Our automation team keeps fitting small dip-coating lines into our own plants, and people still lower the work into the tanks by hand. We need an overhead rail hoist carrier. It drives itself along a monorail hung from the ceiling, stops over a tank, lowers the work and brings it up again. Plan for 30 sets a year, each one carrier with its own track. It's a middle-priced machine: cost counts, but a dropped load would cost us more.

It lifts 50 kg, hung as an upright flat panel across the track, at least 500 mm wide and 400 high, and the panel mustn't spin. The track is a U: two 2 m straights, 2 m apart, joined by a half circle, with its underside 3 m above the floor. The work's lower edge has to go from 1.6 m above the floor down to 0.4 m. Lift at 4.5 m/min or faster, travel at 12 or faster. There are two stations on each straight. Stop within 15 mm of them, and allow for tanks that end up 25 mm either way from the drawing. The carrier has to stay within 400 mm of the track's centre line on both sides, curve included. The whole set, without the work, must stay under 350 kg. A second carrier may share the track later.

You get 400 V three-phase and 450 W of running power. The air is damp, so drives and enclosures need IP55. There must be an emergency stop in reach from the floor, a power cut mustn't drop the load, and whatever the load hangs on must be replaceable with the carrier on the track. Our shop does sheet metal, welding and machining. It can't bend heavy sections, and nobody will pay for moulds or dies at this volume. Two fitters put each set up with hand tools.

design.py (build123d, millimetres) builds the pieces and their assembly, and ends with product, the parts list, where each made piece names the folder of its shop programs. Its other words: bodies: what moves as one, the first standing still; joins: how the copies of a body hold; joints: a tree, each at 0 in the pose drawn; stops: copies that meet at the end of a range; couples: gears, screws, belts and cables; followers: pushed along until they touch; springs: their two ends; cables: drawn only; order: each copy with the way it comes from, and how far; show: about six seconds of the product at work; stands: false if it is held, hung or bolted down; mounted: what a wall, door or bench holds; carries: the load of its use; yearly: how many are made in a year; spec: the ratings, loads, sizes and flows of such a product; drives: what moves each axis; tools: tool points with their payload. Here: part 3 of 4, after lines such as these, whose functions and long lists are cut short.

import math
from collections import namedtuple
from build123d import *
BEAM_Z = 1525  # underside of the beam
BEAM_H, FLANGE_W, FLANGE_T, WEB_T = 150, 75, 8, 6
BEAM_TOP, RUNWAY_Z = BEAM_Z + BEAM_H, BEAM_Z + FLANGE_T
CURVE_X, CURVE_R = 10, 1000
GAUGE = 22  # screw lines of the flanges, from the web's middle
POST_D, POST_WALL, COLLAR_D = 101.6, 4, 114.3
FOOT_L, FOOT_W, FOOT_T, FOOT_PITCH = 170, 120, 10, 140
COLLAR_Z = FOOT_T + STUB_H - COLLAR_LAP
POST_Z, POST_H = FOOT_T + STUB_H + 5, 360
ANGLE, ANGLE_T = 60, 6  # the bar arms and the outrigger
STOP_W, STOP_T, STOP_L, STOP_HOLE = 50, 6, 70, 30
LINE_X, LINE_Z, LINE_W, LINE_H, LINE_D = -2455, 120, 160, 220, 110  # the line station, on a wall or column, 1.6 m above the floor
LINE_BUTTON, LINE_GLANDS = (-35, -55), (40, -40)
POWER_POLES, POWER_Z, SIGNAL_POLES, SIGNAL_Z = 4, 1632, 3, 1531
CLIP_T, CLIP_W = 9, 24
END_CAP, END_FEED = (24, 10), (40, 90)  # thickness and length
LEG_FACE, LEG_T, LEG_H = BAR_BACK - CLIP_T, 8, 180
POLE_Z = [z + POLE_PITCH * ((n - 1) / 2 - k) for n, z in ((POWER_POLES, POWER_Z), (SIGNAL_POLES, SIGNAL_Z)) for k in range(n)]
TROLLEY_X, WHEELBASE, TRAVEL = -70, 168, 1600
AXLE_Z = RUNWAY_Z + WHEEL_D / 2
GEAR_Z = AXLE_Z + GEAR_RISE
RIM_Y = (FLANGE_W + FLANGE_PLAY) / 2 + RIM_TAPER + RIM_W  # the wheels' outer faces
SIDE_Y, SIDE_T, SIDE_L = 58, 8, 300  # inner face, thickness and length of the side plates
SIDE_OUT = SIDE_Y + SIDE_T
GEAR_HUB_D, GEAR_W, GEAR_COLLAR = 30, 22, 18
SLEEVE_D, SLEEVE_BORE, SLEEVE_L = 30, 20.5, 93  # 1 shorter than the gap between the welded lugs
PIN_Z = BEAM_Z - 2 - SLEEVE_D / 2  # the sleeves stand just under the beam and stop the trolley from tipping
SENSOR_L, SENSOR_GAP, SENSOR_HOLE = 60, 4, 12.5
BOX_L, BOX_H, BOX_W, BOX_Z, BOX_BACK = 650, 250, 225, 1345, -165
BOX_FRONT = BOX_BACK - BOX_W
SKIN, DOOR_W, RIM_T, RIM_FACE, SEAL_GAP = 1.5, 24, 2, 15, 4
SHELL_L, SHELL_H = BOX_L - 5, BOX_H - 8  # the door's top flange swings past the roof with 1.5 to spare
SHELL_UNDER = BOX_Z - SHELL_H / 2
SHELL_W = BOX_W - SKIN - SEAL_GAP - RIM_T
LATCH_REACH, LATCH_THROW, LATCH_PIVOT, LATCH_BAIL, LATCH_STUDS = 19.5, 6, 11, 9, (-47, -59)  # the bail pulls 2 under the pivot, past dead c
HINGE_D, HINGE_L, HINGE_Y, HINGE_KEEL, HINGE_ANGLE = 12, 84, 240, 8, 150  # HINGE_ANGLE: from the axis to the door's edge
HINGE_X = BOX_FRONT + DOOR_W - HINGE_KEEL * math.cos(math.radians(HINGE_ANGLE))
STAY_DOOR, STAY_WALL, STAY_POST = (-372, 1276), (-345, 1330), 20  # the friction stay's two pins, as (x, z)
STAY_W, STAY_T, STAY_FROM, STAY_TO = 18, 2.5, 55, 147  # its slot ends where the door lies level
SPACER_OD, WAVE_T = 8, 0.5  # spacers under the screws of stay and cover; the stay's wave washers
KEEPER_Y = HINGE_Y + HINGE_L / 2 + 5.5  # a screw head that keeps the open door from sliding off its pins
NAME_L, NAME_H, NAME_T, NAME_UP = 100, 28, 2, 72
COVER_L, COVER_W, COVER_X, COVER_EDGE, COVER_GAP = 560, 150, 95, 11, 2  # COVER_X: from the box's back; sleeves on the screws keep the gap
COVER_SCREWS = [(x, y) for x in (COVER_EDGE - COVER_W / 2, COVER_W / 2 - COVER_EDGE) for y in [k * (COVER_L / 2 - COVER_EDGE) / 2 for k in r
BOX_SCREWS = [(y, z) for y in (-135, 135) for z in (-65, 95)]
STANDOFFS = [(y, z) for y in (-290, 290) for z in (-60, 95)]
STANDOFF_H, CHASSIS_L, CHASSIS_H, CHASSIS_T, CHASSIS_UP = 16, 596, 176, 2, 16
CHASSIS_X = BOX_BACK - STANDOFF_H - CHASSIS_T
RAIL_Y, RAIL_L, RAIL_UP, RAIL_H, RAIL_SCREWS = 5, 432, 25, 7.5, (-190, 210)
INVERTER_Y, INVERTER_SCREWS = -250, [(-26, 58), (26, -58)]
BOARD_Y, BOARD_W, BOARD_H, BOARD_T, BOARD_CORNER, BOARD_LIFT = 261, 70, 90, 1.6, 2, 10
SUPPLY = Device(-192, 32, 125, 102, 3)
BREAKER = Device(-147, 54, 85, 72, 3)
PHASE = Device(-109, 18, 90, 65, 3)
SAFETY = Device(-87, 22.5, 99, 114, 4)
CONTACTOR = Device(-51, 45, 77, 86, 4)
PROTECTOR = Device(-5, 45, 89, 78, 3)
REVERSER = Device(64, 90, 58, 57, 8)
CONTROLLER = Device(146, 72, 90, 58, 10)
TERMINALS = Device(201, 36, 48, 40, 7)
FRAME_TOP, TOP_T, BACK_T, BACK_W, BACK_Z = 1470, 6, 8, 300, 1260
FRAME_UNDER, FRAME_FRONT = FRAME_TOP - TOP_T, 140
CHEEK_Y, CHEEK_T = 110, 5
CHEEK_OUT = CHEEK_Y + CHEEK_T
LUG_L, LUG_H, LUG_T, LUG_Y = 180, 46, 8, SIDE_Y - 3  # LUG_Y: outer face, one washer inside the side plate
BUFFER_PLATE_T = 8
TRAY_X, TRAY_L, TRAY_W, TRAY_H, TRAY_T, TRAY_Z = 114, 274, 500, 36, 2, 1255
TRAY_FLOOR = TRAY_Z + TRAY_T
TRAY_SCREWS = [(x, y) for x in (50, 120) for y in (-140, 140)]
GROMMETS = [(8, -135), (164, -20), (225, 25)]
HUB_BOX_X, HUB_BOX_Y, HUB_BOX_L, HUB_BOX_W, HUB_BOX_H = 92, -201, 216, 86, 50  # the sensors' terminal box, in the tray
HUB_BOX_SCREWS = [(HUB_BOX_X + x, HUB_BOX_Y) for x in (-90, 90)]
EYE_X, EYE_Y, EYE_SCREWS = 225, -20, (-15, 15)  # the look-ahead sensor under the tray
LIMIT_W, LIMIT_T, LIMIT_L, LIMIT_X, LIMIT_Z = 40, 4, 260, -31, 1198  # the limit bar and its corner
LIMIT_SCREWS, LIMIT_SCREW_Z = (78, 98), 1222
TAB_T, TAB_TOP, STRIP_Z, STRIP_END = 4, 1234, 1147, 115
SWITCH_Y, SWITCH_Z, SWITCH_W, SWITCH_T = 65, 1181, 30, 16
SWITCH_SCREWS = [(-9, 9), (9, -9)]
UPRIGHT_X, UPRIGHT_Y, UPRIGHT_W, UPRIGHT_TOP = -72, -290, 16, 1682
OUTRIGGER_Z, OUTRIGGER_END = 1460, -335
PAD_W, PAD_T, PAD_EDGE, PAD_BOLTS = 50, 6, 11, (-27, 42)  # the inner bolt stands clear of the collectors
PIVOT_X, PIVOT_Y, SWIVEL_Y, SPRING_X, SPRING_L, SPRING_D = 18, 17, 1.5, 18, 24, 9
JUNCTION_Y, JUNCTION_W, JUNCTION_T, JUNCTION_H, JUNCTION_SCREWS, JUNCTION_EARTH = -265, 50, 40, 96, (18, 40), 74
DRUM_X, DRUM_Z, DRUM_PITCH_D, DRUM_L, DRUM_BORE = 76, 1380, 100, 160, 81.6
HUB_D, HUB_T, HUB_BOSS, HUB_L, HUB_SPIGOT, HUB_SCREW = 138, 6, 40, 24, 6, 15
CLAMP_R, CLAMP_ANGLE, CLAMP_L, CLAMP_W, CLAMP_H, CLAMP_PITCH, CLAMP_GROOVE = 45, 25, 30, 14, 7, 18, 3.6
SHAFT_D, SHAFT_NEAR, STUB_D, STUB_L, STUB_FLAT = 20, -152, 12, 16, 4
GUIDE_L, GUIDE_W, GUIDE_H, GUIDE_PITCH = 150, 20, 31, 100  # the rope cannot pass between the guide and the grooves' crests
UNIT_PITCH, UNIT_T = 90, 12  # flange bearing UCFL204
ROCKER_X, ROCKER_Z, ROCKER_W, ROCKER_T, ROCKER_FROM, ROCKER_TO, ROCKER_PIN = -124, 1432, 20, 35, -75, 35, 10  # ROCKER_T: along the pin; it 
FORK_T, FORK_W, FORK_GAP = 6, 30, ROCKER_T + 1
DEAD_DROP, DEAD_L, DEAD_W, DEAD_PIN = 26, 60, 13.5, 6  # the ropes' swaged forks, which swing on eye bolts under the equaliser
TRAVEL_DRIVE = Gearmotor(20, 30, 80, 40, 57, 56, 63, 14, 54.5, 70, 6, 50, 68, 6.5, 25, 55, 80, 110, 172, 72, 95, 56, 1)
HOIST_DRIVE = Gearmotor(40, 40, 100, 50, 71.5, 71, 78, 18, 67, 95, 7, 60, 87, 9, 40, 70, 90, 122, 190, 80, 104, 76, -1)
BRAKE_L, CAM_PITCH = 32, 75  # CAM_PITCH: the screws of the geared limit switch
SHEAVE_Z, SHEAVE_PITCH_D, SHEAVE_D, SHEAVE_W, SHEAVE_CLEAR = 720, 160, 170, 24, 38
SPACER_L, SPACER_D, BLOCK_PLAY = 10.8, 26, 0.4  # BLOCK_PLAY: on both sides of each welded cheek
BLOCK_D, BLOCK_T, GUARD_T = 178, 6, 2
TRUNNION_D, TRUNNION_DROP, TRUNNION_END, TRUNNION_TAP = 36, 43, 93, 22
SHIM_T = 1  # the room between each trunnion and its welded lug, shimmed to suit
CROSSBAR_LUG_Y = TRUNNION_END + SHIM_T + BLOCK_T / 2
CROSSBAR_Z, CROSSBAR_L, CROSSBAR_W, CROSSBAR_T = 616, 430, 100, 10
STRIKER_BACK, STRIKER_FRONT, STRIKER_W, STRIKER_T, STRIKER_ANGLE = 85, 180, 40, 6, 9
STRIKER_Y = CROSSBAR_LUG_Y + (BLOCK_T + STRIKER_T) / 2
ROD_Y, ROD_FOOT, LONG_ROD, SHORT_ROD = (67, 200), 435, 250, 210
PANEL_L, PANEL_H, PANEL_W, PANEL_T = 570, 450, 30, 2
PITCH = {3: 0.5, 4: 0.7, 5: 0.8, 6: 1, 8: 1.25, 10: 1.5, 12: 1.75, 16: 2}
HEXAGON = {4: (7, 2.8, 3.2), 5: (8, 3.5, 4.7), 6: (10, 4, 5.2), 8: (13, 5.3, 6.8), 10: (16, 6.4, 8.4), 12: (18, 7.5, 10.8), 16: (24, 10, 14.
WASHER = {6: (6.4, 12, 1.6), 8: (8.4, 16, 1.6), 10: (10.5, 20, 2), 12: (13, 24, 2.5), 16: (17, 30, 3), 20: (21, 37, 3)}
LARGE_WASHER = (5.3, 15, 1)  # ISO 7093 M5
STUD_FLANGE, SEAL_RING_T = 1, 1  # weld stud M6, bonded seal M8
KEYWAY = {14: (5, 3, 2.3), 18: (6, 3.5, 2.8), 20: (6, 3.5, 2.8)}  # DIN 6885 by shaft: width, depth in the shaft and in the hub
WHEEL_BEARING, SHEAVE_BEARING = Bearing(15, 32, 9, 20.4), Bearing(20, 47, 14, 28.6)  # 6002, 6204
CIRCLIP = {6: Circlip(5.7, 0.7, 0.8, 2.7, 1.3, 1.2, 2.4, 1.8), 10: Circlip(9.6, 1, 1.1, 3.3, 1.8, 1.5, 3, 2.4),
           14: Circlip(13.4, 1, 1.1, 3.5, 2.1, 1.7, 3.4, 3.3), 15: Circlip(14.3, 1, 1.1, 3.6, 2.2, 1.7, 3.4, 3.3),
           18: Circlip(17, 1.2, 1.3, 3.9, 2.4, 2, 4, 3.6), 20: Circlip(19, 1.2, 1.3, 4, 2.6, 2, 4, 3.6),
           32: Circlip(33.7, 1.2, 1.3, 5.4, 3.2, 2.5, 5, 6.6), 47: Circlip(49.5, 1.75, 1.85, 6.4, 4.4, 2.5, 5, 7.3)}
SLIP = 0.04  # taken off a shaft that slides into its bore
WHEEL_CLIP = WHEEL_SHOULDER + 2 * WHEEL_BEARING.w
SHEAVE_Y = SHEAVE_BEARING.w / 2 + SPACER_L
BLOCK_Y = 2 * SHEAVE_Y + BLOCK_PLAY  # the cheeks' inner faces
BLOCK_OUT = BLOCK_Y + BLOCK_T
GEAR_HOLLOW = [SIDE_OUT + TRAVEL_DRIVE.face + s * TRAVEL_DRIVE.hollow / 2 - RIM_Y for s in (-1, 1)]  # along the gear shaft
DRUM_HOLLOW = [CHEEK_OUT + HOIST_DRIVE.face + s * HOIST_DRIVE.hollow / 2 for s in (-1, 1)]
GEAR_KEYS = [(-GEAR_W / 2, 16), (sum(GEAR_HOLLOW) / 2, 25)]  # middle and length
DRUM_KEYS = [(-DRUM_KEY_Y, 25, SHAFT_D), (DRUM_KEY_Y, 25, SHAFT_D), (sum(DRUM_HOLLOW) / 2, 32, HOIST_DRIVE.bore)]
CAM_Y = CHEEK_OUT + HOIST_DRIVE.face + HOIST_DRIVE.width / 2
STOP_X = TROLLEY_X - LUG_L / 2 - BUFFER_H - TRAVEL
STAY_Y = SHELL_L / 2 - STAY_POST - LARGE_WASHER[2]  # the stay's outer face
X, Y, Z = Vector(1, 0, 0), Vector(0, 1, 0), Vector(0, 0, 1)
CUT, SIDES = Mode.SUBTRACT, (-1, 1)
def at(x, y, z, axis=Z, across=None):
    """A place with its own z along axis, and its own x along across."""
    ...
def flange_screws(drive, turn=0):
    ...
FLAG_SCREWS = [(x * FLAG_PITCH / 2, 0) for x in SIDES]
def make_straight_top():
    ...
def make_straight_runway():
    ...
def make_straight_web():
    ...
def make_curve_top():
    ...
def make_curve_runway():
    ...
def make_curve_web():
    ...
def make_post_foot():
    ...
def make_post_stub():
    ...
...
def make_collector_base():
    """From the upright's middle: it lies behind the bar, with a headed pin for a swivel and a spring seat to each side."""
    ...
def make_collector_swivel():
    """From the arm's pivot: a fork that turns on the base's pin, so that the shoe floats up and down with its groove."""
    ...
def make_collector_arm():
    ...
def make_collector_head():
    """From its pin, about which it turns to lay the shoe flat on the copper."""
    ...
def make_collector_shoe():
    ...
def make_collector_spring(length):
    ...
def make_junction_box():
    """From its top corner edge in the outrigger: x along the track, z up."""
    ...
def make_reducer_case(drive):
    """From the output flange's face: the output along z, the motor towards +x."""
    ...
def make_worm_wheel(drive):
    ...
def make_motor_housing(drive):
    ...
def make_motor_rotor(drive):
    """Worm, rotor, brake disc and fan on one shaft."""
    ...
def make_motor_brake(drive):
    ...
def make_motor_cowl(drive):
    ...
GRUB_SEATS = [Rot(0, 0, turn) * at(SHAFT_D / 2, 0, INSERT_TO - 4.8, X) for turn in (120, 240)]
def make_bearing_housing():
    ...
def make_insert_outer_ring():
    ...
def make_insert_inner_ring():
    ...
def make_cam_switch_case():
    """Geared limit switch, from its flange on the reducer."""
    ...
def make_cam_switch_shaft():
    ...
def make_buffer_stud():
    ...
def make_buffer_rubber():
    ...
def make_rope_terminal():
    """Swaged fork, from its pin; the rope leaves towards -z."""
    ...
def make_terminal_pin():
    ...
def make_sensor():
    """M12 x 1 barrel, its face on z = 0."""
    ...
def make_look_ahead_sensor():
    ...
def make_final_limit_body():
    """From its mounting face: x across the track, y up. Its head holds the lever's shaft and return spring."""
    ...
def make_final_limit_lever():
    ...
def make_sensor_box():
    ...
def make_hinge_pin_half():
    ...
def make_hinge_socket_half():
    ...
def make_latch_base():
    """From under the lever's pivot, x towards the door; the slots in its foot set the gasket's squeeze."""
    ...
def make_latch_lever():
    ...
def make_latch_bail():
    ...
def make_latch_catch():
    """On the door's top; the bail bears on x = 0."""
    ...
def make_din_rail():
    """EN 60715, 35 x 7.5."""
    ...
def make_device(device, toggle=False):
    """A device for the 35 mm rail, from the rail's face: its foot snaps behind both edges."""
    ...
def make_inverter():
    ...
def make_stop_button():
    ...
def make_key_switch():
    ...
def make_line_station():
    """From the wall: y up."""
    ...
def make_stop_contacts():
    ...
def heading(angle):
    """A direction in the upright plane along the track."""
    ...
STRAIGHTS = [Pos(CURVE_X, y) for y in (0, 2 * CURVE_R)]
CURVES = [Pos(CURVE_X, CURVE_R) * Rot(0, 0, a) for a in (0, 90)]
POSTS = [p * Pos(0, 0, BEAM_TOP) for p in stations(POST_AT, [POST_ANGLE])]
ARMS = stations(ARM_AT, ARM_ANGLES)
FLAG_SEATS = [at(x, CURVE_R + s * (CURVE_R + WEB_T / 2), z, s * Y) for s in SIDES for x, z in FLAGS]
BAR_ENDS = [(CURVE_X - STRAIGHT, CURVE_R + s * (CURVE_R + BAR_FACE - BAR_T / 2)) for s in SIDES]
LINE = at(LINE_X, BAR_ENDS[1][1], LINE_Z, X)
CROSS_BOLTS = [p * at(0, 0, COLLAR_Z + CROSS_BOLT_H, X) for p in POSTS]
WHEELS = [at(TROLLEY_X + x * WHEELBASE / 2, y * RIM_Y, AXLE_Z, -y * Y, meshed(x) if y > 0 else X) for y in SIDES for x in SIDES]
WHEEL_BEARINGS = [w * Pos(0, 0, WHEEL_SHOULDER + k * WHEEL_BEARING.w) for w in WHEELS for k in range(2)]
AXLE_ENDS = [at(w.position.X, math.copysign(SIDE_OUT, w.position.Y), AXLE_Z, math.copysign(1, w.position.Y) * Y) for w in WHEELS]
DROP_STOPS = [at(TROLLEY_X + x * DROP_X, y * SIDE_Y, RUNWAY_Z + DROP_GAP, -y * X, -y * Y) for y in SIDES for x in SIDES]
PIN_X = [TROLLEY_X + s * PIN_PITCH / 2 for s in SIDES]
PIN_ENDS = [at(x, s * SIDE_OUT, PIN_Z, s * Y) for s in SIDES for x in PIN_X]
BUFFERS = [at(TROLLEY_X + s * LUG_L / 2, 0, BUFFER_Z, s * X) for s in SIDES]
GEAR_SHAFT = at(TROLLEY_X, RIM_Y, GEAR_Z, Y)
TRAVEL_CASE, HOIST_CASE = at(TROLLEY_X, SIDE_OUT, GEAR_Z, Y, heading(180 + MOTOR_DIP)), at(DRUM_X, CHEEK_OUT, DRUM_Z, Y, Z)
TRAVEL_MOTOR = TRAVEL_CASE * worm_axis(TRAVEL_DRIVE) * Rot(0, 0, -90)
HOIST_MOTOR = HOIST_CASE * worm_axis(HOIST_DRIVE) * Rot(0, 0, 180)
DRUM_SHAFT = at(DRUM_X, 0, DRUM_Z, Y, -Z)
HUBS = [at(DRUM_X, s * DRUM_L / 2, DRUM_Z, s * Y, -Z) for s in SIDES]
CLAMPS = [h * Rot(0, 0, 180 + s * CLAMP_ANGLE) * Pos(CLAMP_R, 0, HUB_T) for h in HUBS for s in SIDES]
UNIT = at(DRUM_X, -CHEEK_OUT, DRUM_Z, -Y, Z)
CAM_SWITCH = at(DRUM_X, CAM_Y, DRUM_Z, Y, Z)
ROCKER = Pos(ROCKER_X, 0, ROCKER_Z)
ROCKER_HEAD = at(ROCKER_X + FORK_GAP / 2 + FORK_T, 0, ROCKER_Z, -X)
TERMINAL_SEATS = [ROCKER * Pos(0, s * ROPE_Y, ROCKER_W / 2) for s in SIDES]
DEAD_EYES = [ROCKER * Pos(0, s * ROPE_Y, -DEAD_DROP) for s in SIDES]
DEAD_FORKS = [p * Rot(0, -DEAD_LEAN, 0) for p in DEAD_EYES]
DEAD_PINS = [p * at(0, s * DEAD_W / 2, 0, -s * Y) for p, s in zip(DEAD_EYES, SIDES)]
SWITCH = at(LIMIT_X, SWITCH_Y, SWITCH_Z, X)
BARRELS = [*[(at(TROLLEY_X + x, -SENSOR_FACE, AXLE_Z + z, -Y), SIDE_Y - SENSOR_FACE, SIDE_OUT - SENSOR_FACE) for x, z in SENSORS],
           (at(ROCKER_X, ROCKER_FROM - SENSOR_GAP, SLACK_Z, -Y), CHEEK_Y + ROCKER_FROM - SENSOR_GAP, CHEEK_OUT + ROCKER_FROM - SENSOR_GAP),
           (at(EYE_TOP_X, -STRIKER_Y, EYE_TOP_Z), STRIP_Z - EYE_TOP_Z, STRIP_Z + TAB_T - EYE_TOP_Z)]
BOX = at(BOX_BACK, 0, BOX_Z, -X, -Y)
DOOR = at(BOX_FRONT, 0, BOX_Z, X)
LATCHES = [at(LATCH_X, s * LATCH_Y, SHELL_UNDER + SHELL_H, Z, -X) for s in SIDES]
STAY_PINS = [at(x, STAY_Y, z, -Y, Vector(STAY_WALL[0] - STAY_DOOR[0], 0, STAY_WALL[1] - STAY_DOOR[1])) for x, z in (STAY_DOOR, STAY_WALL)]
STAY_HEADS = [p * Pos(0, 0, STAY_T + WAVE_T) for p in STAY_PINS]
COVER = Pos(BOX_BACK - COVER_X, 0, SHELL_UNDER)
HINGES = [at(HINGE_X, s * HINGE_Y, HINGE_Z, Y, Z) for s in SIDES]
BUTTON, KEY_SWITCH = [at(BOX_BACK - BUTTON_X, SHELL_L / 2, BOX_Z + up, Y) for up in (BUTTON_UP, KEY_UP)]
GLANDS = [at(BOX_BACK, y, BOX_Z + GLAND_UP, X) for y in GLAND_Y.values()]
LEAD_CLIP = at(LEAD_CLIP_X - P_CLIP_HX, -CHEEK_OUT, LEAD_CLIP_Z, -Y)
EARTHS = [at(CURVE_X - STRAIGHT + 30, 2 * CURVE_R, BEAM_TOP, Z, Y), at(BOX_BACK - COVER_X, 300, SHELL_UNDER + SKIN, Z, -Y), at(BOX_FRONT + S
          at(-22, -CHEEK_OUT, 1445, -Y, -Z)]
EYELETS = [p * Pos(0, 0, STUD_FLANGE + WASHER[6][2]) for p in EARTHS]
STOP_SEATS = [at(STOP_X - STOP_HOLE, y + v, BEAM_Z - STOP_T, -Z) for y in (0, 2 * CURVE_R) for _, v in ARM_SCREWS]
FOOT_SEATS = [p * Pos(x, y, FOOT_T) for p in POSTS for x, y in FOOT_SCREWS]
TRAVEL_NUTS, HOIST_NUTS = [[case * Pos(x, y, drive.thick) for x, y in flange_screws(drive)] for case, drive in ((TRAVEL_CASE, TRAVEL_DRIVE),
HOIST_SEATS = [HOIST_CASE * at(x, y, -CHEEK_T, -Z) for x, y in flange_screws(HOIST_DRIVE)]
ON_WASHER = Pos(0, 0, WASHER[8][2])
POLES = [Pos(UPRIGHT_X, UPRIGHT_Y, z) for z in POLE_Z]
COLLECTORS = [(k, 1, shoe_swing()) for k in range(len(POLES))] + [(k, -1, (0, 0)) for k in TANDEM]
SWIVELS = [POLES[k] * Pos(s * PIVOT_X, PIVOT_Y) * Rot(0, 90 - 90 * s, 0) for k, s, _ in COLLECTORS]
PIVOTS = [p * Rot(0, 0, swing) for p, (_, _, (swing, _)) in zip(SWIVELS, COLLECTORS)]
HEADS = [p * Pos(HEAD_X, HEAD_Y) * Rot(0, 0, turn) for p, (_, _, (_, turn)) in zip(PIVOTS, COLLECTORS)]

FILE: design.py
SPRING_SEATS = [POLES[k] * at(s * (PIVOT_X + SPRING_X), PIVOT_Y - 7 - SPRING_L, 0, Y) for k, s, _ in COLLECTORS]
JUNCTION = Pos(UPRIGHT_X - ANGLE / 2 + ANGLE_T, JUNCTION_Y, OUTRIGGER_Z - ANGLE_T)
HUB_BOX = Pos(HUB_BOX_X, HUB_BOX_Y, TRAY_FLOOR)
SHEAVES = [at(0, s * SHEAVE_Y, SHEAVE_Z, s * Y) for s in SIDES]
TRUNNION_Z = SHEAVE_Z - TRUNNION_DROP
RODS = [s * y for y in ROD_Y for s in SIDES]


def on_plate(y, lift=0):
    """On the mounting plate, level with the device rail."""
    return at(CHASSIS_X - lift, y, BOX_Z + RAIL_UP, -X, -Y)


if __name__ == "__main__":
    straight_top, straight_runway, straight_web = make_straight_top(), make_straight_runway(), make_straight_web()
    curve_top, curve_runway, curve_web = make_curve_top(), make_curve_runway(), make_curve_web()

    def each(piece, places):
        return [place * piece for place in places]

    assembly = Compound(children=[
        # Track
        *each(straight_runway, [p * Pos(0, 0, BEAM_Z) for p in STRAIGHTS]),  # Straight runway
        *each(straight_web, [p * Pos(0, 0, RUNWAY_Z) for p in STRAIGHTS]),  # Straight web
        *each(straight_top, [p * Pos(0, 0, BEAM_TOP - FLANGE_T) for p in STRAIGHTS]),  # Straight top
        *each(curve_runway, [p * Pos(0, 0, BEAM_Z) for p in CURVES]),  # Curve runway
        *each(curve_web, [p * Pos(0, 0, RUNWAY_Z) for p in CURVES]),  # Curve web
        *each(curve_top, [Pos(CURVE_X, CURVE_R, BEAM_TOP - FLANGE_T), at(CURVE_X, CURVE_R, BEAM_TOP, -Z)]),  # Curve top
        *each(make_station_flag(), FLAG_SEATS),  # Station flag
        *each(make_flange_bolt(16), [p * at(x, y, -WEB_T, -Z) for p in FLAG_SEATS for x, y in FLAG_SCREWS]),  # Flag bolt
        *each(make_end_stop(), [at(STOP_X, y + STOP_L / 2, BEAM_Z, -Y, -X) for y in (0, 2 * CURVE_R)]),  # End stop
        *each(make_washer(8), STOP_SEATS),  # Stop washer
        *each(make_bolt(8, 16), [p * ON_WASHER for p in STOP_SEATS]),  # Stop bolt
        *each(make_post_foot(), POSTS),  # Post foot
        *each(make_washer(8), FOOT_SEATS),  # Foot washer
        *each(make_bolt(8, 20), [p * ON_WASHER for p in FOOT_SEATS]),  # Foot bolt
        *each(make_post_stub(), [p * Pos(0, 0, FOOT_T) for p in POSTS]),  # Post stub
        *each(make_post_collar(), [p * Pos(0, 0, COLLAR_Z) for p in POSTS]),  # Post collar
        *each(make_post_tube(), [p * Pos(0, 0, POST_Z) for p in POSTS]),  # Post tube
        *each(make_ceiling_plate(), [p * Pos(0, 0, POST_Z + POST_H) for p in POSTS]),  # Ceiling plate
        *each(make_bolt(12, 130), [p * Pos(0, 0, COLLAR_D / 2) for p in CROSS_BOLTS]),  # Cross bolt
        *each(make_nut(12, locking=True), [p * at(0, 0, -COLLAR_D / 2, -Z) for p in CROSS_BOLTS]),  # Cross nut
        *each(make_bar_arm(), [p * at(-ANGLE / 2, FLANGE_W / 2, BEAM_TOP, -Y) for p in ARMS]),  # Bar arm
        *each(make_bolt(8, 16), [p * Pos(0, -GAUGE, BEAM_TOP + ANGLE_T) for p in ARMS]),  # Arm bolt
        *each(make_bolt(8, 25), [p * Pos(0, GAUGE, BEAM_TOP + ANGLE_T) for p in ARMS]),  # Arm through bolt
        *each(make_nut(8), [p * at(0, GAUGE, BEAM_TOP - FLANGE_T, -Z) for p in ARMS]),  # Arm nut
        *each(make_bar_leg(), [p * at(0, LEG_T - LEG_FACE, BEAM_TOP, -Y) for p in ARMS]),  # Bar leg
        *each(make_bar_hanger(POWER_POLES), [p * at(0, -LEG_FACE, POWER_Z, -Y) for p in ARMS]),  # Power hanger
        *each(make_bar_hanger(SIGNAL_POLES), [p * at(0, -LEG_FACE, SIGNAL_Z, -Y) for p in ARMS]),  # Signal hanger
        *each(make_flange_bolt(16), [p * at(0, LEG_T - LEG_FACE, z, Y) for p in ARMS for z in (POWER_Z, SIGNAL_Z)]),  # Hanger screw
        Pos(CURVE_X, CURVE_R, POWER_Z) * make_bar_cover(POWER_POLES),  # Power bar-1
        Pos(CURVE_X, CURVE_R, SIGNAL_Z) * make_bar_cover(SIGNAL_POLES),  # Signal bar-1
        *each(make_copper(), [Pos(CURVE_X, CURVE_R, z) for z in POLE_Z[:POWER_POLES]]),  # Power conductor
        *each(make_copper(), [Pos(CURVE_X, CURVE_R, z) for z in POLE_Z[POWER_POLES:]]),  # Signal conductor
        at(*BAR_ENDS[0], POWER_Z, -X) * make_bar_end(POWER_POLES, *END_CAP),  # Power end cap-1
        at(*BAR_ENDS[0], SIGNAL_Z, -X) * make_bar_end(SIGNAL_POLES, *END_CAP),  # Signal end cap-1
        at(*BAR_ENDS[1], POWER_Z, -X) * make_bar_end(POWER_POLES, *END_FEED),  # Mains inlet-1
        at(*BAR_ENDS[1], SIGNAL_Z, -X) * make_bar_end(SIGNAL_POLES, *END_FEED),  # Signal feed-1
        LINE * make_line_station(),  # Line station-1
        LINE * Pos(*LINE_BUTTON, LINE_D) * make_stop_button(),  # Line stop button-1
        # Trolley
        at(TROLLEY_X, -SIDE_Y, AXLE_Z, -Y) * make_idle_plate(),  # Idle plate-1
        at(TROLLEY_X, SIDE_OUT, AXLE_Z, -Y) * make_drive_plate(),  # Drive plate-1
        *each(make_drop_stop(), DROP_STOPS),  # Drop stop
        *each(make_plain_wheel(), WHEELS[:2]),  # Plain wheel
        *each(make_gear_wheel(), WHEELS[2:]),  # Gear wheel
        *each(make_wheel_axle(), WHEELS),  # Wheel axle
        *each(make_inner_ring(WHEEL_BEARING), WHEEL_BEARINGS),  # Wheel inner ring
        *each(make_outer_ring(WHEEL_BEARING), WHEEL_BEARINGS),  # Wheel outer ring
        *each(make_bore_circlip(WHEEL_BEARING.od), [w * Pos(0, 0, WHEEL_CLIP) for w in WHEELS]),  # Wheel circlip
        *each(make_shaft_circlip(WHEEL_BEARING.bore), [w * Pos(0, 0, WHEEL_CLIP) for w in WHEELS]),  # Axle circlip
        *each(make_washer(12), AXLE_ENDS),  # Axle washer
        *each(make_nut(12, locking=True), [p * Pos(0, 0, WASHER[12][2]) for p in AXLE_ENDS]),  # Axle nut
        at(TROLLEY_X, RIM_Y, GEAR_Z, -Y) * make_drive_gear(),  # Drive gear-1
        GEAR_SHAFT * make_gear_shaft(),  # Gear shaft-1
        GEAR_SHAFT * at(TRAVEL_DRIVE.bore / 2 - KEYWAY[14][1], 0, GEAR_KEYS[0][0], X, Z) * make_key(14, GEAR_KEYS[0][1]),  # Gear key-1
        GEAR_SHAFT * at(TRAVEL_DRIVE.bore / 2 - KEYWAY[14][1], 0, GEAR_KEYS[1][0], X, Z) * make_key(14, GEAR_KEYS[1][1]),  # Travel key-1
        *each(make_shaft_circlip(14), [GEAR_SHAFT * at(0, 0, -GEAR_W, -Z), GEAR_SHAFT * Pos(0, 0, GEAR_HOLLOW[1])]),  # Gear circlip
        TRAVEL_CASE * make_register_ring(TRAVEL_DRIVE),  # Travel ring-1
        TRAVEL_CASE * make_reducer_case(TRAVEL_DRIVE),  # Travel reducer-1
        at(TROLLEY_X, SIDE_OUT, GEAR_Z, Y) * make_worm_wheel(TRAVEL_DRIVE),  # Travel worm wheel-1
        TRAVEL_MOTOR * make_motor_housing(TRAVEL_DRIVE),  # Travel motor-1
        TRAVEL_MOTOR * make_motor_rotor(TRAVEL_DRIVE),  # Travel rotor-1
        TRAVEL_MOTOR * make_motor_brake(TRAVEL_DRIVE),  # Travel brake-1
        TRAVEL_MOTOR * make_motor_cowl(TRAVEL_DRIVE),  # Travel cowl-1
        *each(make_sunk_screw(6, 25), [TRAVEL_CASE * at(x, y, -SIDE_T, -Z) for x, y in flange_screws(TRAVEL_DRIVE)]),  # Travel screw
        *each(make_nut(6, locking=True), TRAVEL_NUTS),  # Travel nut
        *each(make_load_pin(), [at(x, 0, PIN_Z, Y) for x in PIN_X]),  # Load pin
        *each(make_pin_sleeve(), [at(x, -SLEEVE_L / 2, PIN_Z, Y) for x in PIN_X]),  # Pin sleeve
        *each(make_washer(20), [p * Pos(0, 0, LUG_Y - SIDE_OUT) for p in PIN_ENDS]),  # Spacer washer
        *each(make_washer(16), PIN_ENDS),  # Pin washer
        *each(make_nut(16, locking=True), [p * Pos(0, 0, WASHER[16][2]) for p in PIN_ENDS]),  # Pin nut
        # Frame
        Pos(0, 0, FRAME_UNDER) * make_top_plate(),  # Top plate-1
        at(DRUM_X, -CHEEK_OUT, DRUM_Z, -Y) * make_near_cheek(),  # Near cheek-1
        at(DRUM_X, CHEEK_OUT, DRUM_Z, -Y) * make_far_cheek(),  # Far cheek-1
        at(BOX_BACK, 0, BOX_Z, X) * make_back_plate(),  # Back plate-1
        *each(make_frame_lug(), [at(TROLLEY_X, y, FRAME_TOP, -Y) for y in (LUG_T - LUG_Y, LUG_Y)]),  # Frame lug
        *each(make_buffer_plate(), [at(p.position.X, 0, FRAME_TOP, X) * Pos(0, 0, z) for p, z in zip(BUFFERS, (0, -BUFFER_PLATE_T))]),  # Buffer plate
        *each(make_equaliser_lug(), [at(ROCKER_X + x, 0, ROCKER_Z, X) for x in (-FORK_GAP / 2 - FORK_T, FORK_GAP / 2)]),  # Equaliser lug
        at(UPRIGHT_X - ANGLE / 2, OUTRIGGER_END, OUTRIGGER_Z, Y) * make_outrigger(),  # Outrigger-1
        at(LIMIT_X, -LIMIT_L / 2, LIMIT_Z, Y, -X) * make_limit_bar(),  # Limit bar-1
        *each(make_buffer_stud(), BUFFERS),  # Buffer stud
        *each(make_buffer_rubber(), BUFFERS),  # Buffer
        Pos(TRAY_X, 0, TRAY_Z) * make_tray(),  # Tray-1
        *each(make_button_screw(5, 8), [at(x, y, TRAY_Z, -Z) for x, y in TRAY_SCREWS]),  # Tray screw
        *each(make_grommet(), [Pos(x, y, TRAY_FLOOR) for x, y in GROMMETS]),  # Grommet
        HUB_BOX * make_sensor_box(),  # Sensor box-1
        *each(make_button_screw(4, 10), [at(x, y, TRAY_Z, -Z) for x, y in HUB_BOX_SCREWS]),  # Sensor box screw
        Pos(EYE_X, EYE_Y, TRAY_Z) * make_look_ahead_sensor(),  # Collision sensor-1
        *each(make_button_screw(4, 10), [Pos(EYE_X + x, EYE_Y, TRAY_FLOOR) for x in EYE_SCREWS]),  # Collision screw
        Pos(LIMIT_X, -STRIKER_Y, STRIP_Z) * make_sensor_bracket(),  # Sensor bracket-1
        SWITCH * make_switch_tab(),  # Switch tab-1
        *each(make_button_screw(4, 8), [at(LIMIT_X - LIMIT_T, s * y, LIMIT_SCREW_Z, -X) for s in SIDES for y in LIMIT_SCREWS]),  # Bracket screw
        SWITCH * make_final_limit_body(),  # Final limit switch-1
        SWITCH * make_final_limit_lever(),  # Final limit lever-1
        *each(make_cap_screw(4, 20), [SWITCH * at(x, y, -SWITCH_T, -Z) for x, y in SWITCH_SCREWS]),  # Switch screw
        *each(make_sensor(), [p for p, _, _ in BARRELS[:-1]]),  # Proximity sensor
        BARRELS[-1][0] * make_sensor(),  # Upper limit sensor-1
        *each(make_nut(12, thin=True), [p * q for p, front, back in BARRELS for q in (at(0, 0, front, -Z), Pos(0, 0, back))]),  # Sensor nut
        LEAD_CLIP * make_p_clip_band(),  # Lead clip-1
        LEAD_CLIP * make_p_clip_liner(),  # Clip liner-1
        LEAD_CLIP * Pos(P_CLIP_HX, 0, 2 * P_CLIP_T + 0.2) * make_button_screw(5, 8),  # Clip screw-1
        # Hoist
        at(DRUM_X, 0, DRUM_Z, Y) * make_drum(),  # Drum-1
        *each(make_drum_hub(), HUBS),  # Drum hub
        *each(make_set_screw(6, 8), [h * at(HUB_BOSS / 2 + 0.5, 0, HUB_SCREW, X) for h in HUBS]),  # Hub screw
        *each(make_rope_clamp(), CLAMPS),  # Rope clamp
        *each(make_bolt(5, 12), [c * Pos(s * CLAMP_PITCH / 2, 0, CLAMP_H) for c in CLAMPS for s in SIDES]),  # Clamp screw
        DRUM_SHAFT * make_drum_shaft(),  # Drum shaft-1
        *each(make_key(SHAFT_D, DRUM_KEYS[0][1]), [DRUM_SHAFT * at(d / 2 - KEYWAY[d][1], 0, y, X, Z) for y, _, d in DRUM_KEYS[:2]]),  # Drum key
        *each(make_key(HOIST_DRIVE.bore, DRUM_KEYS[2][1]), [DRUM_SHAFT * at(d / 2 - KEYWAY[d][1], 0, y, X, Z) for y, _, d in DRUM_KEYS[2:]]),  # Hoist key
        DRUM_SHAFT * Pos(0, 0, DRUM_HOLLOW[1]) * make_shaft_circlip(HOIST_DRIVE.bore),  # Drum circlip-1
        UNIT * make_bearing_housing(),  # Bearing housing-1
        UNIT * make_insert_outer_ring(),  # Drum outer ring-1
        UNIT * make_insert_inner_ring(),  # Drum inner ring-1
        *each(make_set_screw(6, 6), [UNIT * p * Pos(0, 0, 6 - SLIP / 2) for p in GRUB_SEATS]),  # Grub screw
        *each(make_washer(10), [UNIT * Pos(s * UNIT_PITCH / 2, 0, UNIT_T) for s in SIDES]),  # Bearing washer

        *each(make_bolt(10, 30), [UNIT * Pos(s * UNIT_PITCH / 2, 0, UNIT_T + WASHER[10][2]) for s in SIDES]),  # Bearing bolt
        *each(make_nut(10), [UNIT * at(s * UNIT_PITCH / 2, 0, -CHEEK_T, -Z) for s in SIDES]),  # Bearing nut
        HOIST_CASE * make_register_ring(HOIST_DRIVE),  # Hoist ring-1
        HOIST_CASE * make_reducer_case(HOIST_DRIVE),  # Hoist reducer-1
        at(DRUM_X, CHEEK_OUT, DRUM_Z, Y, -Z) * make_worm_wheel(HOIST_DRIVE),  # Hoist worm wheel-1
        HOIST_MOTOR * make_motor_housing(HOIST_DRIVE),  # Hoist motor-1
        HOIST_MOTOR * make_motor_rotor(HOIST_DRIVE),  # Hoist rotor-1
        HOIST_MOTOR * make_motor_brake(HOIST_DRIVE),  # Hoist brake-1
        HOIST_MOTOR * make_motor_cowl(HOIST_DRIVE),  # Hoist cowl-1
        *each(make_washer(8), HOIST_SEATS),  # Hoist washer
        *each(make_bolt(8, 25), [p * ON_WASHER for p in HOIST_SEATS]),  # Hoist bolt
        *each(make_nut(8, locking=True), HOIST_NUTS),  # Hoist nut
        CAM_SWITCH * make_cam_switch_case(),  # Geared limit switch-1
        at(DRUM_X, CAM_Y, DRUM_Z, Y, -Z) * make_cam_switch_shaft(),  # Geared limit shaft-1
        *each(make_cap_screw(6, 12), [CAM_SWITCH * Pos(0, s * CAM_PITCH / 2, 5) for s in SIDES]),  # Geared limit screw
        Pos(DRUM_X, 0, FRAME_UNDER) * make_rope_guide(),  # Rope guide-1
        *each(make_cap_screw(6, 25), [Pos(DRUM_X, s * GUIDE_PITCH / 2, FRAME_TOP) for s in SIDES]),  # Guide screw
        ROCKER * make_equaliser(),  # Equaliser-1
        ROCKER_HEAD * make_equaliser_pin(),  # Equaliser pin-1
        ROCKER_HEAD * Pos(0, 0, FORK_GAP + 2 * FORK_T + 0.5) * make_shaft_circlip(ROCKER_PIN),  # Equaliser circlip-1
        *each(make_eye_bolt(), DEAD_EYES),  # Eye bolt
        *each(make_rope_terminal(), DEAD_FORKS),  # Rope terminal
        *each(make_terminal_pin(), DEAD_PINS),  # Terminal pin
        *each(make_shaft_circlip(DEAD_PIN), [p * Pos(0, 0, DEAD_W + 0.2) for p in DEAD_PINS]),  # Terminal circlip
        *each(make_nut(6), [p * Pos(0, 0, z) for z in (-ROCKER_W - HEXAGON[6][2], 0, HEXAGON[6][2]) for p in TERMINAL_SEATS]),  # Terminal nut
        # Collectors
        Pos(UPRIGHT_X, UPRIGHT_Y, OUTRIGGER_Z) * make_upright_foot(),  # Upright foot-1
        Pos(UPRIGHT_X, UPRIGHT_Y, OUTRIGGER_Z + PAD_T) * make_upright(),  # Upright-1
        *each(make_flange_bolt(12), [Pos(UPRIGHT_X, UPRIGHT_Y + y, OUTRIGGER_Z + PAD_T) for y in PAD_BOLTS]),  # Upright bolt
        *each(make_collector_base(), POLES),  # Collector base
        *each(make_button_screw(5, 25), [p * at(0, -UPRIGHT_W / 2, 0, -Y) for p in POLES]),  # Collector screw
        *each(make_collector_swivel(), SWIVELS),  # Collector swivel
        *each(make_collector_arm(), PIVOTS),  # Collector arm
        *each(make_collector_head(), HEADS),  # Collector head
        *each(make_collector_shoe(), HEADS),  # Collector shoe
        *each(make_collector_spring(SPRING_L), SPRING_SEATS),  # Collector spring
        JUNCTION * make_junction_box(),  # Junction box-1
        *each(make_button_screw(5, 16), [JUNCTION * at(-ANGLE_T, 0, ANGLE_T - down, -X) for down in JUNCTION_SCREWS]),  # Junction screw
        # Control box
        BOX * make_box_shell(),  # Box shell-1
        at(BOX_BACK, 0, SHELL_UNDER + SHELL_H - SKIN, Z, -X) * make_box_roof(),  # Box roof-1
        at(BOX_BACK, 0, SHELL_UNDER, Z, -X) * make_box_floor(),  # Box floor-1
        BOX * Pos(0, 0, SHELL_W) * make_box_rim(),  # Box rim-1
        *each(make_ring(8.7, 14, SEAL_RING_T), [BOX * Pos(x, y, SKIN) for x, y in BOX_SCREWS]),  # Box seal
        *each(make_bolt(8, 12), [BOX * Pos(x, y, SKIN + SEAL_RING_T) for x, y in BOX_SCREWS]),  # Box bolt
        DOOR * make_door(),  # Door-1
        DOOR * Pos(0, 0, SKIN) * make_door_gasket(),  # Door gasket-1
        DOOR * Pos(0, NAME_UP, -NAME_T) * make_nameplate(),  # Nameplate-1
        *each(make_hinge_pin_half(), HINGES),  # Hinge pin
        *each(make_hinge_socket_half(), [p * Rot(0, 0, 90 - HINGE_ANGLE) for p in HINGES]),  # Hinge socket
        *each(make_latch_base(), LATCHES),  # Latch base
        *each(make_latch_lever(), LATCHES),  # Latch lever
        *each(make_latch_bail(), LATCHES),  # Latch bail
        *each(make_latch_catch(), [p * Pos(LATCH_REACH, 0, (BOX_H - SHELL_H) / 2) for p in LATCHES]),  # Latch catch
        *each(make_clinch_stud(), [p * Pos(x, 0, -SKIN) for p in LATCHES for x in LATCH_STUDS]),  # Latch stud
        *each(make_nut(4, locking=True), [p * Pos(x, 0, 1) for p in LATCHES for x in LATCH_STUDS]),  # Latch nut
        at(BOX_FRONT + SKIN, STAY_Y, STAY_DOOR[1], Y) * make_stay_lug(),  # Stay lug-1
        at(STAY_WALL[0], SHELL_L / 2, STAY_WALL[1], -Y) * make_standoff(5, STAY_POST),  # Stay standoff-1
        STAY_PINS[0] * make_door_stay(),  # Door stay-1
        *each(make_ring(5.3, SPACER_OD, STAY_T + WAVE_T), STAY_PINS),  # Stay sleeve
        *each(make_ring(8.4, 16, WAVE_T), [p * Pos(0, 0, STAY_T) for p in STAY_PINS]),  # Stay wave washer
        *each(make_ring(*LARGE_WASHER), [*STAY_HEADS, STAY_PINS[1] * Pos(0, 0, -LARGE_WASHER[2])]),  # Stay washer
        STAY_HEADS[0] * Pos(0, 0, LARGE_WASHER[2]) * make_button_screw(5, 8),  # Stay door screw-1
        STAY_HEADS[1] * Pos(0, 0, LARGE_WASHER[2]) * make_button_screw(5, 12),  # Stay wall screw-1
        Pos(HINGE_X, KEEPER_Y, SHELL_UNDER + SKIN) * make_clinch_nut(5),  # Keeper nut-1
        at(HINGE_X, KEEPER_Y, SHELL_UNDER, -Z) * make_cap_screw(5, 8),  # Keeper screw-1
        COVER * Pos(0, 0, -COVER_GAP - SKIN) * make_bottom_cover(),  # Bottom cover-1
        COVER * Pos(0, 0, -COVER_GAP) * make_cover_gasket(),  # Cover gasket-1
        *each(make_ring(4.3, SPACER_OD, COVER_GAP), [COVER * Pos(x, y, -COVER_GAP) for x, y in COVER_SCREWS]),  # Cover sleeve
        *each(make_clinch_nut(4), [COVER * Pos(x, y, SKIN) for x, y in COVER_SCREWS]),  # Cover nut
        *each(make_button_screw(4, 8), [COVER * at(x, y, -COVER_GAP - SKIN, -Z) for x, y in COVER_SCREWS]),  # Cover screw
        *each(make_gland(), GLANDS),  # Gland
        *each(make_gland_nut(), [p * at(0, 0, -SKIN, -Z) for p in GLANDS]),  # Gland nut
        BUTTON * make_stop_button(),  # Stop button-1
        BUTTON * make_stop_contacts(),  # Stop contacts-1
        KEY_SWITCH * make_key_switch(),  # Key switch-1
        KEY_SWITCH * make_stop_contacts(),  # Key contacts-1
        *each(make_standoff(5, STANDOFF_H), [BOX * Pos(x, y) for x, y in STANDOFFS]),  # Plate standoff
        BOX * Pos(0, 0, STANDOFF_H) * make_mounting_plate(),  # Mounting plate-1
        *each(make_clinch_nut(4), [BOX * at(x, y, STANDOFF_H, -Z) for x, y in CHASSIS_NUTS]),  # Plate nut
        *each(make_button_screw(5, 10), [BOX * Pos(x, y, STANDOFF_H + CHASSIS_T) for x, y in STANDOFFS]),  # Plate screw
        on_plate(RAIL_Y) * make_din_rail(),  # Device rail-1
        *each(make_button_screw(4, 6), [on_plate(y, 1) for y in RAIL_SCREWS]),  # Rail screw
        on_plate(INVERTER_Y) * make_inverter(),  # Inverter-1
        *each(make_button_screw(4, 8), [on_plate(INVERTER_Y, 3) * Pos(x, y) for x, y in INVERTER_SCREWS]),  # Inverter screw
        on_plate(SUPPLY.y, RAIL_H) * make_device(SUPPLY),  # Power supply-1
        on_plate(BREAKER.y, RAIL_H) * make_device(BREAKER, toggle=True),  # Main breaker-1
        on_plate(PHASE.y, RAIL_H) * make_device(PHASE),  # Phase relay-1
        on_plate(SAFETY.y, RAIL_H) * make_device(SAFETY),  # Safety relay-1
        on_plate(CONTACTOR.y, RAIL_H) * make_device(CONTACTOR),  # Main contactor-1
        on_plate(PROTECTOR.y, RAIL_H) * make_device(PROTECTOR, toggle=True),  # Motor protector-1
        on_plate(REVERSER.y, RAIL_H) * make_device(REVERSER),  # Reversing contactor-1
        on_plate(CONTROLLER.y, RAIL_H) * make_device(CONTROLLER),  # Controller-1
        on_plate(TERMINALS.y, RAIL_H) * make_device(TERMINALS),  # Terminal row-1
        *each(make_standoff(3, BOARD_LIFT), [BOX * Pos(x, y, STANDOFF_H) for x, y in BOARD_POSTS]),  # Board standoff
        on_plate(BOARD_Y, BOARD_LIFT - CHASSIS_T) * make_relay_board(),  # Relay board-1
        *each(make_button_screw(3, 6), [BOX * Pos(x, y, STANDOFF_H + BOARD_LIFT + BOARD_T) for x, y in BOARD_POSTS]),  # Board screw
        # Earthing
        *each(make_weld_stud(), EARTHS),  # Earth stud
        *each(make_washer(6), [p * Pos(0, 0, STUD_FLANGE) for p in EARTHS]),  # Earth washer
        *each(make_ring_terminal_terminal(), EYELETS),  # Earth terminal
        *each(make_ring_terminal_sleeve(), EYELETS),  # Earth sleeve
        *each(make_nut(6, locking=True), [p * Pos(0, 0, RING_TERMINAL_T) for p in EYELETS]),  # Earth nut
        # Hanger
        *each(make_block_cheek(), [at(0, s * BLOCK_Y, SHEAVE_Z, s * Y) for s in SIDES]),  # Block cheek
        at(0, 0, SHEAVE_Z, Y) * make_sheave_guard(),  # Sheave guard-1
        *each(make_trunnion(), [at(0, s * BLOCK_OUT, TRUNNION_Z, s * Y) for s in SIDES]),  # Trunnion
        *each(make_sheave(), SHEAVES),  # Sheave
        *each(make_inner_ring(SHEAVE_BEARING), [p * Pos(0, 0, -SHEAVE_BEARING.w / 2) for p in SHEAVES]),  # Sheave inner ring
        *each(make_outer_ring(SHEAVE_BEARING), [p * Pos(0, 0, -SHEAVE_BEARING.w / 2) for p in SHEAVES]),  # Sheave outer ring
        *each(make_bore_circlip(SHEAVE_BEARING.od), [p * Pos(0, 0, SHEAVE_BEARING.w / 2) for p in SHEAVES]),  # Sheave circlip
        *each(make_sheave_spacer(), [p * at(0, 0, s * SHEAVE_BEARING.w / 2, s * Z) for p in SHEAVES for s in SIDES]),  # Sheave spacer
        at(0, 0, SHEAVE_Z, Y) * make_sheave_axle(),  # Sheave axle-1
        *each(make_shaft_circlip(SHEAVE_BEARING.bore), [at(0, s * (BLOCK_OUT + BLOCK_PLAY), SHEAVE_Z, s * Y) for s in SIDES]),  # Block circlip
        Pos(0, 0, CROSSBAR_Z) * make_crossbar(),  # Crossbar-1
        *each(make_crossbar_lug(), [at(0, s * CROSSBAR_LUG_Y + BLOCK_T / 2, TRUNNION_Z, -Y) for s in SIDES]),  # Crossbar lug
        *each(make_ring(12.1, 18, SHIM_T), [at(0, s * TRUNNION_END, TRUNNION_Z, s * Y) for s in SIDES]),  # Trunnion shim
        *each(make_striker_arm(), [at(0, s * STRIKER_Y + STRIKER_T / 2, TRUNNION_Z, -Y, heading(STRIKER_ANGLE)) for s in SIDES]),  # Striker arm
        *each(make_bolt(12, 30), [at(0, s * (STRIKER_Y + STRIKER_T / 2), TRUNNION_Z, s * Y) for s in SIDES]),  # Trunnion bolt
        *each(make_threaded_rod(SHORT_ROD), [Pos(0, y, ROD_FOOT + SHORT_ROD) for y in RODS[:2]]),  # Inner rod
        *each(make_threaded_rod(LONG_ROD), [Pos(0, y, ROD_FOOT + LONG_ROD) for y in RODS[2:]]),  # Outer rod
        *each(make_nut(8), [at(0, y, z, s * Z) for z, s in ((CROSSBAR_Z + CROSSBAR_T, 1), (CROSSBAR_Z, -1), (PANEL_H, 1), (PANEL_H - PANEL_T, -1)) for y in RODS]),  # Rod nut
        at(-PANEL_W / 2, 0, PANEL_H / 2, X) * make_work_panel(),  # Work panel-1
    ])


# ---------------------------------------------------------------- Product

YELLOW, WHITE, CREAM, ZINC = "#e09a0c paint", "white paint", "#e6dfc8 paint", "zinc steel"
S235, DC01, C45 = "mild steel S235", "steel DC01", "steel C45"


def made(material, finish, *names, **more):
    return {name: {"folder": name.lower().replace(" ", "_"), "material": material, "finish": finish, **more} for name in names}


def standard(size, *names):
    return {name: {"bought": size} for name in names}


def unit(name, material, finish, grams, *threads):
    return {"bought": name, "material": material, "finish": finish, "grams": grams, **({"threads": list(threads)} if threads else {})}


def thread(d, start, end, male=False, pitch=None):
    return {"male": male, "d": d, "pitch": pitch or PITCH[d], "from": list(start), "to": list(end)}


def gearmotor(use, name, drive, grams):
    high = drive.face + drive.width / 2
    taps = [thread(6, (0, s * CAM_PITCH / 2, high), (0, s * CAM_PITCH / 2, high - 10)) for s in SIDES if drive is HOIST_DRIVE]
    parts = (("reducer", "aluminium", "#2c5a96 paint"), ("worm wheel", "bronze on a steel hub", "steel"), ("motor", "aluminium", "#2c5a96 paint"), ("rotor", C45, "steel"), ("brake", S235, ZINC), ("cowl", S235, "#2c5a96 paint"))
    return {f"{use} {part}": unit(name, material, finish, g, *(taps if part == "reducer" else ())) for (part, material, finish), g in zip(parts, grams)}


def circlip(d):
    kind, clip = "bore circlip DIN 472" if d > 30 else "shaft circlip DIN 471", CIRCLIP[d]
    return {"bought": f"{kind} {d} x {clip.t}, groove {clip.groove} x {clip.slot}", "material": "spring steel", "finish": "blackened steel", "flexible": True}


def key(d, length):
    return {"bought": f"parallel key DIN6885 A {KEYWAY[d][0]} x {KEYWAY[d][0]} x {length}, steel C45", "material": C45, "finish": "bright steel"}


def flange_bolt(length, grams, kind="hex"):
    return unit(f"{kind} flange bolt M6 x {length}, class 8.8, zinc plated, DIN 6921", "steel, class 8.8", ZINC, grams, thread(6, (0, 0, -2), (0, 0, -length), True))


POWER_BAR, SIGNAL_BAR = [f"insulated conductor bar, {n} poles, 60 A, 600 V, 20 mm pitch" for n in (POWER_POLES, SIGNAL_POLES)]
COLLECTOR = "current collector 30 A, sprung arm on a swivel, pivoted head with carbon shoe, for 16 mm square bar"
LINE_STATION = "wall starter station with mains terminals, 400 V 16 A, IP65: lockable isolator, line contactor with no-volt release, start button, mushroom stop button, 24 V signal supply"
KEYED = "key switch 22 mm, spring return, with fixing ring and 2 NO contacts, 6 A 250 V"
LATCH = "toggle latch 60 x 20, wire bail, raised base with slotted foot, zinc steel, 500 N"
FINAL_LIMIT = "limit switch with sprung rotary lever, 25 degrees of travel, positive break, 5 A 250 V, IP67"
CAM_LIMIT = "geared rotary limit switch, 6 cams, 3 A 250 V, IP65"
UCFL = "two-bolt flange bearing 204 with grub screws, bore 20"
STOP_BUTTON = "mushroom stop button 22 mm with fixing ring and 2 NC contacts, 6 A 250 V"
P_CLIP, RING_TERMINAL = "P-clip 10 mm, band 12 wide, rubber-lined steel, M5", "crimp ring terminal M6, blue, 1.5-2.5 mm2"
BARREL_THREAD = thread(12, (0, 0, 1), (0, 0, SENSOR_L - 8), True, 1)
pieces = {
    **made(S235, YELLOW, "Straight runway", "Straight web", "Straight top", "Curve runway", "Curve web", "Curve top", "Station flag", "End stop", "Post foot", "Post stub", "Post collar", "Post tube", "Ceiling plate", "Bar arm", "Bar leg"),
    **made(S235, WHITE, "Idle plate", "Drive plate", "Drop stop", "Top plate", "Near cheek", "Far cheek", "Back plate", "Frame lug", "Buffer plate", "Equaliser lug", "Outrigger", "Limit bar", "Upright", "Upright foot", "Sensor bracket", "Switch tab",
           "Block cheek", "Sheave guard", "Trunnion", "Crossbar", "Crossbar lug", "Striker arm"),
    **made(C45, "blackened steel", "Plain wheel", "Gear wheel", "Drive gear", "Gear shaft", "Drum shaft", "Travel ring", "Hoist ring"),
    **made(C45, ZINC, "Wheel axle", "Load pin", "Sheave axle", "Equaliser pin"),
    **made(S235, ZINC, "Pin sleeve", "Sheave spacer", "Rope clamp"),
    **made("structural steel S355", ZINC, "Drum", "Drum hub"),
    **made("stainless steel 304", "stainless steel", "Equaliser"),
    **made("PA6", "black plastic", "Sheave", "Rope guide"),
    **made(DC01, WHITE, "Tray"),
    **made(DC01, CREAM, "Box shell", "Box roof", "Box floor", "Box rim", "Door", "Bottom cover"),
    **made(S235, CREAM, "Stay lug"),
    **made(DC01, ZINC, "Door stay"),
    **made(DC01, "#5f5e50 paint", "Work panel"),
    **made("galvanised steel DX51D", ZINC, "Mounting plate"),
    **made("foam", "black", "Door gasket", "Cover gasket"),
    **made("acrylic", "#2e2420 plastic", "Nameplate"),
    **made("FR4", "green", "Relay board"),
    **standard("ISO4017 M5x12", "Clamp screw"), **standard("ISO4017 M8x12", "Box bolt"), **standard("ISO4017 M8x16", "Arm bolt", "Stop bolt"), **standard("ISO4017 M8x20", "Foot bolt"),
    **standard("ISO4017 M8x25", "Arm through bolt", "Hoist bolt"), **standard("ISO4017 M10x30", "Bearing bolt"), **standard("ISO4017 M12x30", "Trunnion bolt"), **standard("ISO4017 M12x130", "Cross bolt"),
    **standard("ISO4762 M4x20", "Switch screw"), **standard("ISO4762 M6x12", "Geared limit screw"), **standard("ISO4762 M6x25", "Guide screw"), **standard("ISO4762 M5x8", "Keeper screw"),
    **standard("ISO7380 M3x6", "Board screw"), **standard("ISO7380 M4x6", "Rail screw"), **standard("ISO7380 M4x8", "Cover screw", "Bracket screw", "Inverter screw"), **standard("ISO7380 M4x10", "Sensor box screw", "Collision screw"),
    **standard("ISO7380 M5x8", "Tray screw", "Stay door screw", "Clip screw"), **standard("ISO7380 M5x10", "Plate screw"), **standard("ISO7380 M5x12", "Stay wall screw"), **standard("ISO7380 M5x16", "Junction screw"), **standard("ISO7380 M5x25", "Collector screw"),
    **standard("ISO10642 M6x25", "Travel screw"), **standard("ISO4026 M6x6", "Grub screw"), **standard("ISO4026 M6x8", "Hub screw"), **standard(f"ROD M8x{SHORT_ROD}", "Inner rod"), **standard(f"ROD M8x{LONG_ROD}", "Outer rod"),
    **standard("ISO4032 M6", "Terminal nut"), **standard("ISO4032 M8", "Rod nut", "Arm nut"), **standard("ISO4032 M10", "Bearing nut"), **standard("ISO4035 M12x1", "Sensor nut"),
    **standard("ISO10511 M4", "Latch nut"), **standard("ISO7040 M6", "Earth nut", "Travel nut"), **standard("ISO7040 M8", "Hoist nut"), **standard("ISO7040 M12", "Cross nut", "Axle nut"), **standard("ISO7040 M16", "Pin nut"),
    **standard("ISO7089 M6", "Earth washer"), **standard("ISO7089 M8", "Stop washer", "Foot washer", "Hoist washer"), **standard("DIN137 M8", "Stay wave washer"),
    **standard("ISO7089 M10", "Bearing washer"), **standard("ISO7089 M12", "Axle washer"), **standard("ISO7089 M16", "Pin washer"), **standard("ISO7089 M20", "Spacer washer"),
    **standard("CLINCH M4", "Cover nut", "Plate nut"), **standard("CLINCH M5", "Keeper nut"), **standard("STUD M4x10", "Latch stud"),
    **standard(f"STANDOFF M5x{STAY_POST}", "Stay standoff"), **standard(f"STANDOFF M5x{STANDOFF_H}", "Plate standoff"), **standard(f"STANDOFF M3x{BOARD_LIFT}", "Board standoff"),
    **standard("BEARING 6002", "Wheel inner ring", "Wheel outer ring"), **standard("BEARING 6204", "Sheave inner ring", "Sheave outer ring"),
    "Flag bolt": flange_bolt(16, 8.2), "Hanger screw": flange_bolt(16, 8.2), "Upright bolt": flange_bolt(12, 7.5, "serrated"),
    "Terminal circlip": circlip(6), "Wheel circlip": circlip(32), "Axle circlip": circlip(15), "Gear circlip": circlip(14), "Drum circlip": circlip(18), "Equaliser circlip": circlip(10), "Sheave circlip": circlip(47), "Block circlip": circlip(20),
    "Gear key": key(14, GEAR_KEYS[0][1]), "Travel key": key(14, GEAR_KEYS[1][1]), "Drum key": key(20, DRUM_KEYS[0][1]), "Hoist key": key(18, DRUM_KEYS[2][1]),
    **gearmotor("Travel", "worm gear motor, 9 N m at 67 rpm: reducer 030 20:1, IEC 56 motor 0.09 kW 400 V, spring brake 24 V, IP55", TRAVEL_DRIVE, (1000, 300, 2300, 700, 400, 120)),
    **gearmotor("Hoist", "worm gear motor, 32 N m at 34 rpm: reducer 040 40:1, IEC 63 motor 0.18 kW 400 V, spring brake 24 V, IP55", HOIST_DRIVE, (1900, 600, 3200, 1000, 800, 160)),
    "Bearing housing": unit(UCFL, "cast iron", "dark grey paint", 300), "Drum outer ring": unit(UCFL, "bearing steel 100Cr6", "bright steel", 88),
    "Drum inner ring": unit(UCFL, "bearing steel 100Cr6", "bright steel", 72, *[thread(6, p.position, (p * Pos(0, 0, 4.1)).position) for p in GRUB_SEATS]),
    "Power bar": unit(POWER_BAR, "PVC", "#f0481e plastic", 8600), "Power conductor": unit(POWER_BAR, "copper", "copper", 1900),
    "Signal bar": unit(SIGNAL_BAR, "PVC", "#f0481e plastic", 6450), "Signal conductor": unit(SIGNAL_BAR, "copper", "copper", 1900),
    "Power end cap": unit("end cap for a 4-pole conductor bar", "PVC", "black plastic", 40), "Signal end cap": unit("end cap for a 3-pole conductor bar", "PVC", "black plastic", 32),
    "Mains inlet": unit("end feed with mains terminals for a 4-pole conductor bar, 400 V 60 A", "PA6", "black plastic", 320), "Signal feed": unit("end feed for a 3-pole conductor bar", "PA6", "black plastic", 250),
    "Line station": unit(LINE_STATION, "PC", "light grey plastic", 2400), "Line stop button": unit(LINE_STATION, "PA6", "red plastic", 28),
    "Power hanger": unit("snap-in hanger clip for a 4-pole conductor bar, with M6 steel insert", "PA6", "#8a3a14 plastic", 25, thread(6, (0, 0, 0), (0, 0, CLIP_T))),
    "Signal hanger": unit("snap-in hanger clip for a 3-pole conductor bar, with M6 steel insert", "PA6", "#8a3a14 plastic", 20, thread(6, (0, 0, 0), (0, 0, CLIP_T))),
    "Collector base": unit(COLLECTOR, "zinc", ZINC, 70, thread(5, (0, UPRIGHT_W / 2, 0), (0, UPRIGHT_W / 2 + 11, 0))),
    "Collector swivel": unit(COLLECTOR, "zinc", ZINC, 20), "Collector arm": unit(COLLECTOR, "PA6-GF30", "black plastic", 42),
    "Collector head": unit(COLLECTOR, "PA6-GF30", "black plastic", 22), "Collector shoe": unit(COLLECTOR, "copper graphite", "dark grey", 25),
    "Collector spring": unit("compression spring 1.4 x 9, free length 36, 12 coils", "spring steel", ZINC, 4),
    "Junction box": unit("junction box with 10 terminals, 500 V 16 A, IP65", "PA6", "black plastic", 140, *[thread(5, (0, 0, ANGLE_T - down), (12, 0, ANGLE_T - down)) for down in JUNCTION_SCREWS]),
    "Sensor box": unit("sensor terminal box, 9 entries, 24 V, IP65", "aluminium", WHITE, 750, *[thread(4, (x - HUB_BOX_X, 0, 0), (x - HUB_BOX_X, 0, 9)) for x, _ in HUB_BOX_SCREWS]),
    "Proximity sensor": unit("inductive sensor M12 x 1, non-flush, range 10 mm, 24 V, IP67", "brass", "nickel", 28, BARREL_THREAD),
    "Upper limit sensor": unit("photoelectric sensor M12 x 1, range adjustable from 30 to 100 mm, 24 V, IP67", "brass", "nickel", 28, BARREL_THREAD),
    "Collision sensor": unit("photoelectric distance sensor, 2 m, 24 V, IP67", "PBT", "white plastic", 35, *[thread(4, (x, 0, 0), (x, 0, -9)) for x in EYE_SCREWS]),
    "Final limit switch": unit(FINAL_LIMIT, "zinc", "black paint", 120), "Final limit lever": unit(FINAL_LIMIT, "stainless steel 304", "stainless steel", 55),
    "Geared limit switch": unit(CAM_LIMIT, "PA6", "yellow plastic", 380), "Geared limit shaft": unit(CAM_LIMIT, "stainless steel 304", "steel", 70),
    "Buffer stud": unit("rubber buffer 40 x 40, stud M8 x 12", S235, ZINC, 24, thread(8, (0, 0, 0), (0, 0, -12), True)), "Buffer": unit("rubber buffer 40 x 40, stud M8 x 12", "rubber", "black rubber", 53),
    "Eye bolt": unit("eye bolt DIN 444 LB M6 x 50, A4", "stainless steel 316", "stainless steel", 17, thread(6, (0, 0, 9), (0, 0, 50), True)),
    "Rope terminal": unit("swage fork terminal for 4 mm wire rope", "stainless steel 316", "stainless steel", 30),
    "Terminal pin": unit("headed fork pin 6 x 16 with circlip groove", "stainless steel 316", "stainless steel", 5),
    "Grommet": {**unit("rubber grommet for a 12 mm hole, 12 x 8, 2 mm panel", "rubber", "black rubber", 0.95), "flexible": True},
    "Gland": {"bought": "GLAND M16"}, "Gland nut": unit("gland locknut M16 x 1.5", "PA6", "light grey plastic", 1.3, thread(16, (0, 0, 0), (0, 0, 5), pitch=1.5)),
    "Latch base": unit(LATCH, ZINC, ZINC, 13), "Latch lever": unit(LATCH, ZINC, ZINC, 9), "Latch bail": unit(LATCH, ZINC, ZINC, 3),
    "Latch catch": unit("weld-on catch plate for toggle latch 60, 20 wide, 600 N", S235, CREAM, 6),
    "Stay washer": unit("large or penny washer ISO7093 M5, 15 x 1, zinc steel", S235, ZINC, 1.2), "Trunnion shim": unit("shim ring 12 x 18 x 1, steel, DIN 988", "spring steel", "bright steel", 1.1),
    "Stay sleeve": unit("round spacer M5 x 3, bore 5.3, outside 8, steel", S235, ZINC, 0.7), "Cover sleeve": unit("round spacer M4 x 2, bore 4.3, outside 8, steel", S235, ZINC, 0.6),
    "Box seal": unit("bonded seal M8, 8.7 x 14 x 1, nitrile, 400 bar", S235, ZINC, 0.7),
    "Lead clip": unit(P_CLIP, ZINC, ZINC, 5.4), "Clip liner": {**unit(P_CLIP, "rubber", "black rubber", 1.1), "flexible": True},
    "Earth stud": unit("weld stud M6 x 12, ISO 13918 PT, steel 4.8, copper plated", S235, "copper plated steel", 2.3, thread(6, (0, 0, 2), (0, 0, 12), True)),
    "Earth terminal": unit(RING_TERMINAL, "copper, tinned", "tin", 1.06), "Earth sleeve": unit(RING_TERMINAL, "pvc", "blue plastic", 0.09),
    "Hinge pin": unit("weld-on teardrop lift-off hinge 12 x 84, pin half", S235, CREAM, 44), "Hinge socket": unit("weld-on teardrop lift-off hinge 12 x 84, socket half", S235, CREAM, 34),
    "Stop button": unit(STOP_BUTTON, "PA6", "red plastic", 28, thread(22, (0, 0, 0), (0, 0, -13), True, 1.5)),
    "Stop contacts": unit(STOP_BUTTON, "PA6", "grey plastic", 32, thread(22, (0, 0, -SKIN), (0, 0, -13.5), pitch=1.5)),
    "Key switch": unit(KEYED, "zinc", "chrome", 36, thread(22, (0, 0, 0), (0, 0, -13), True, 1.5)),
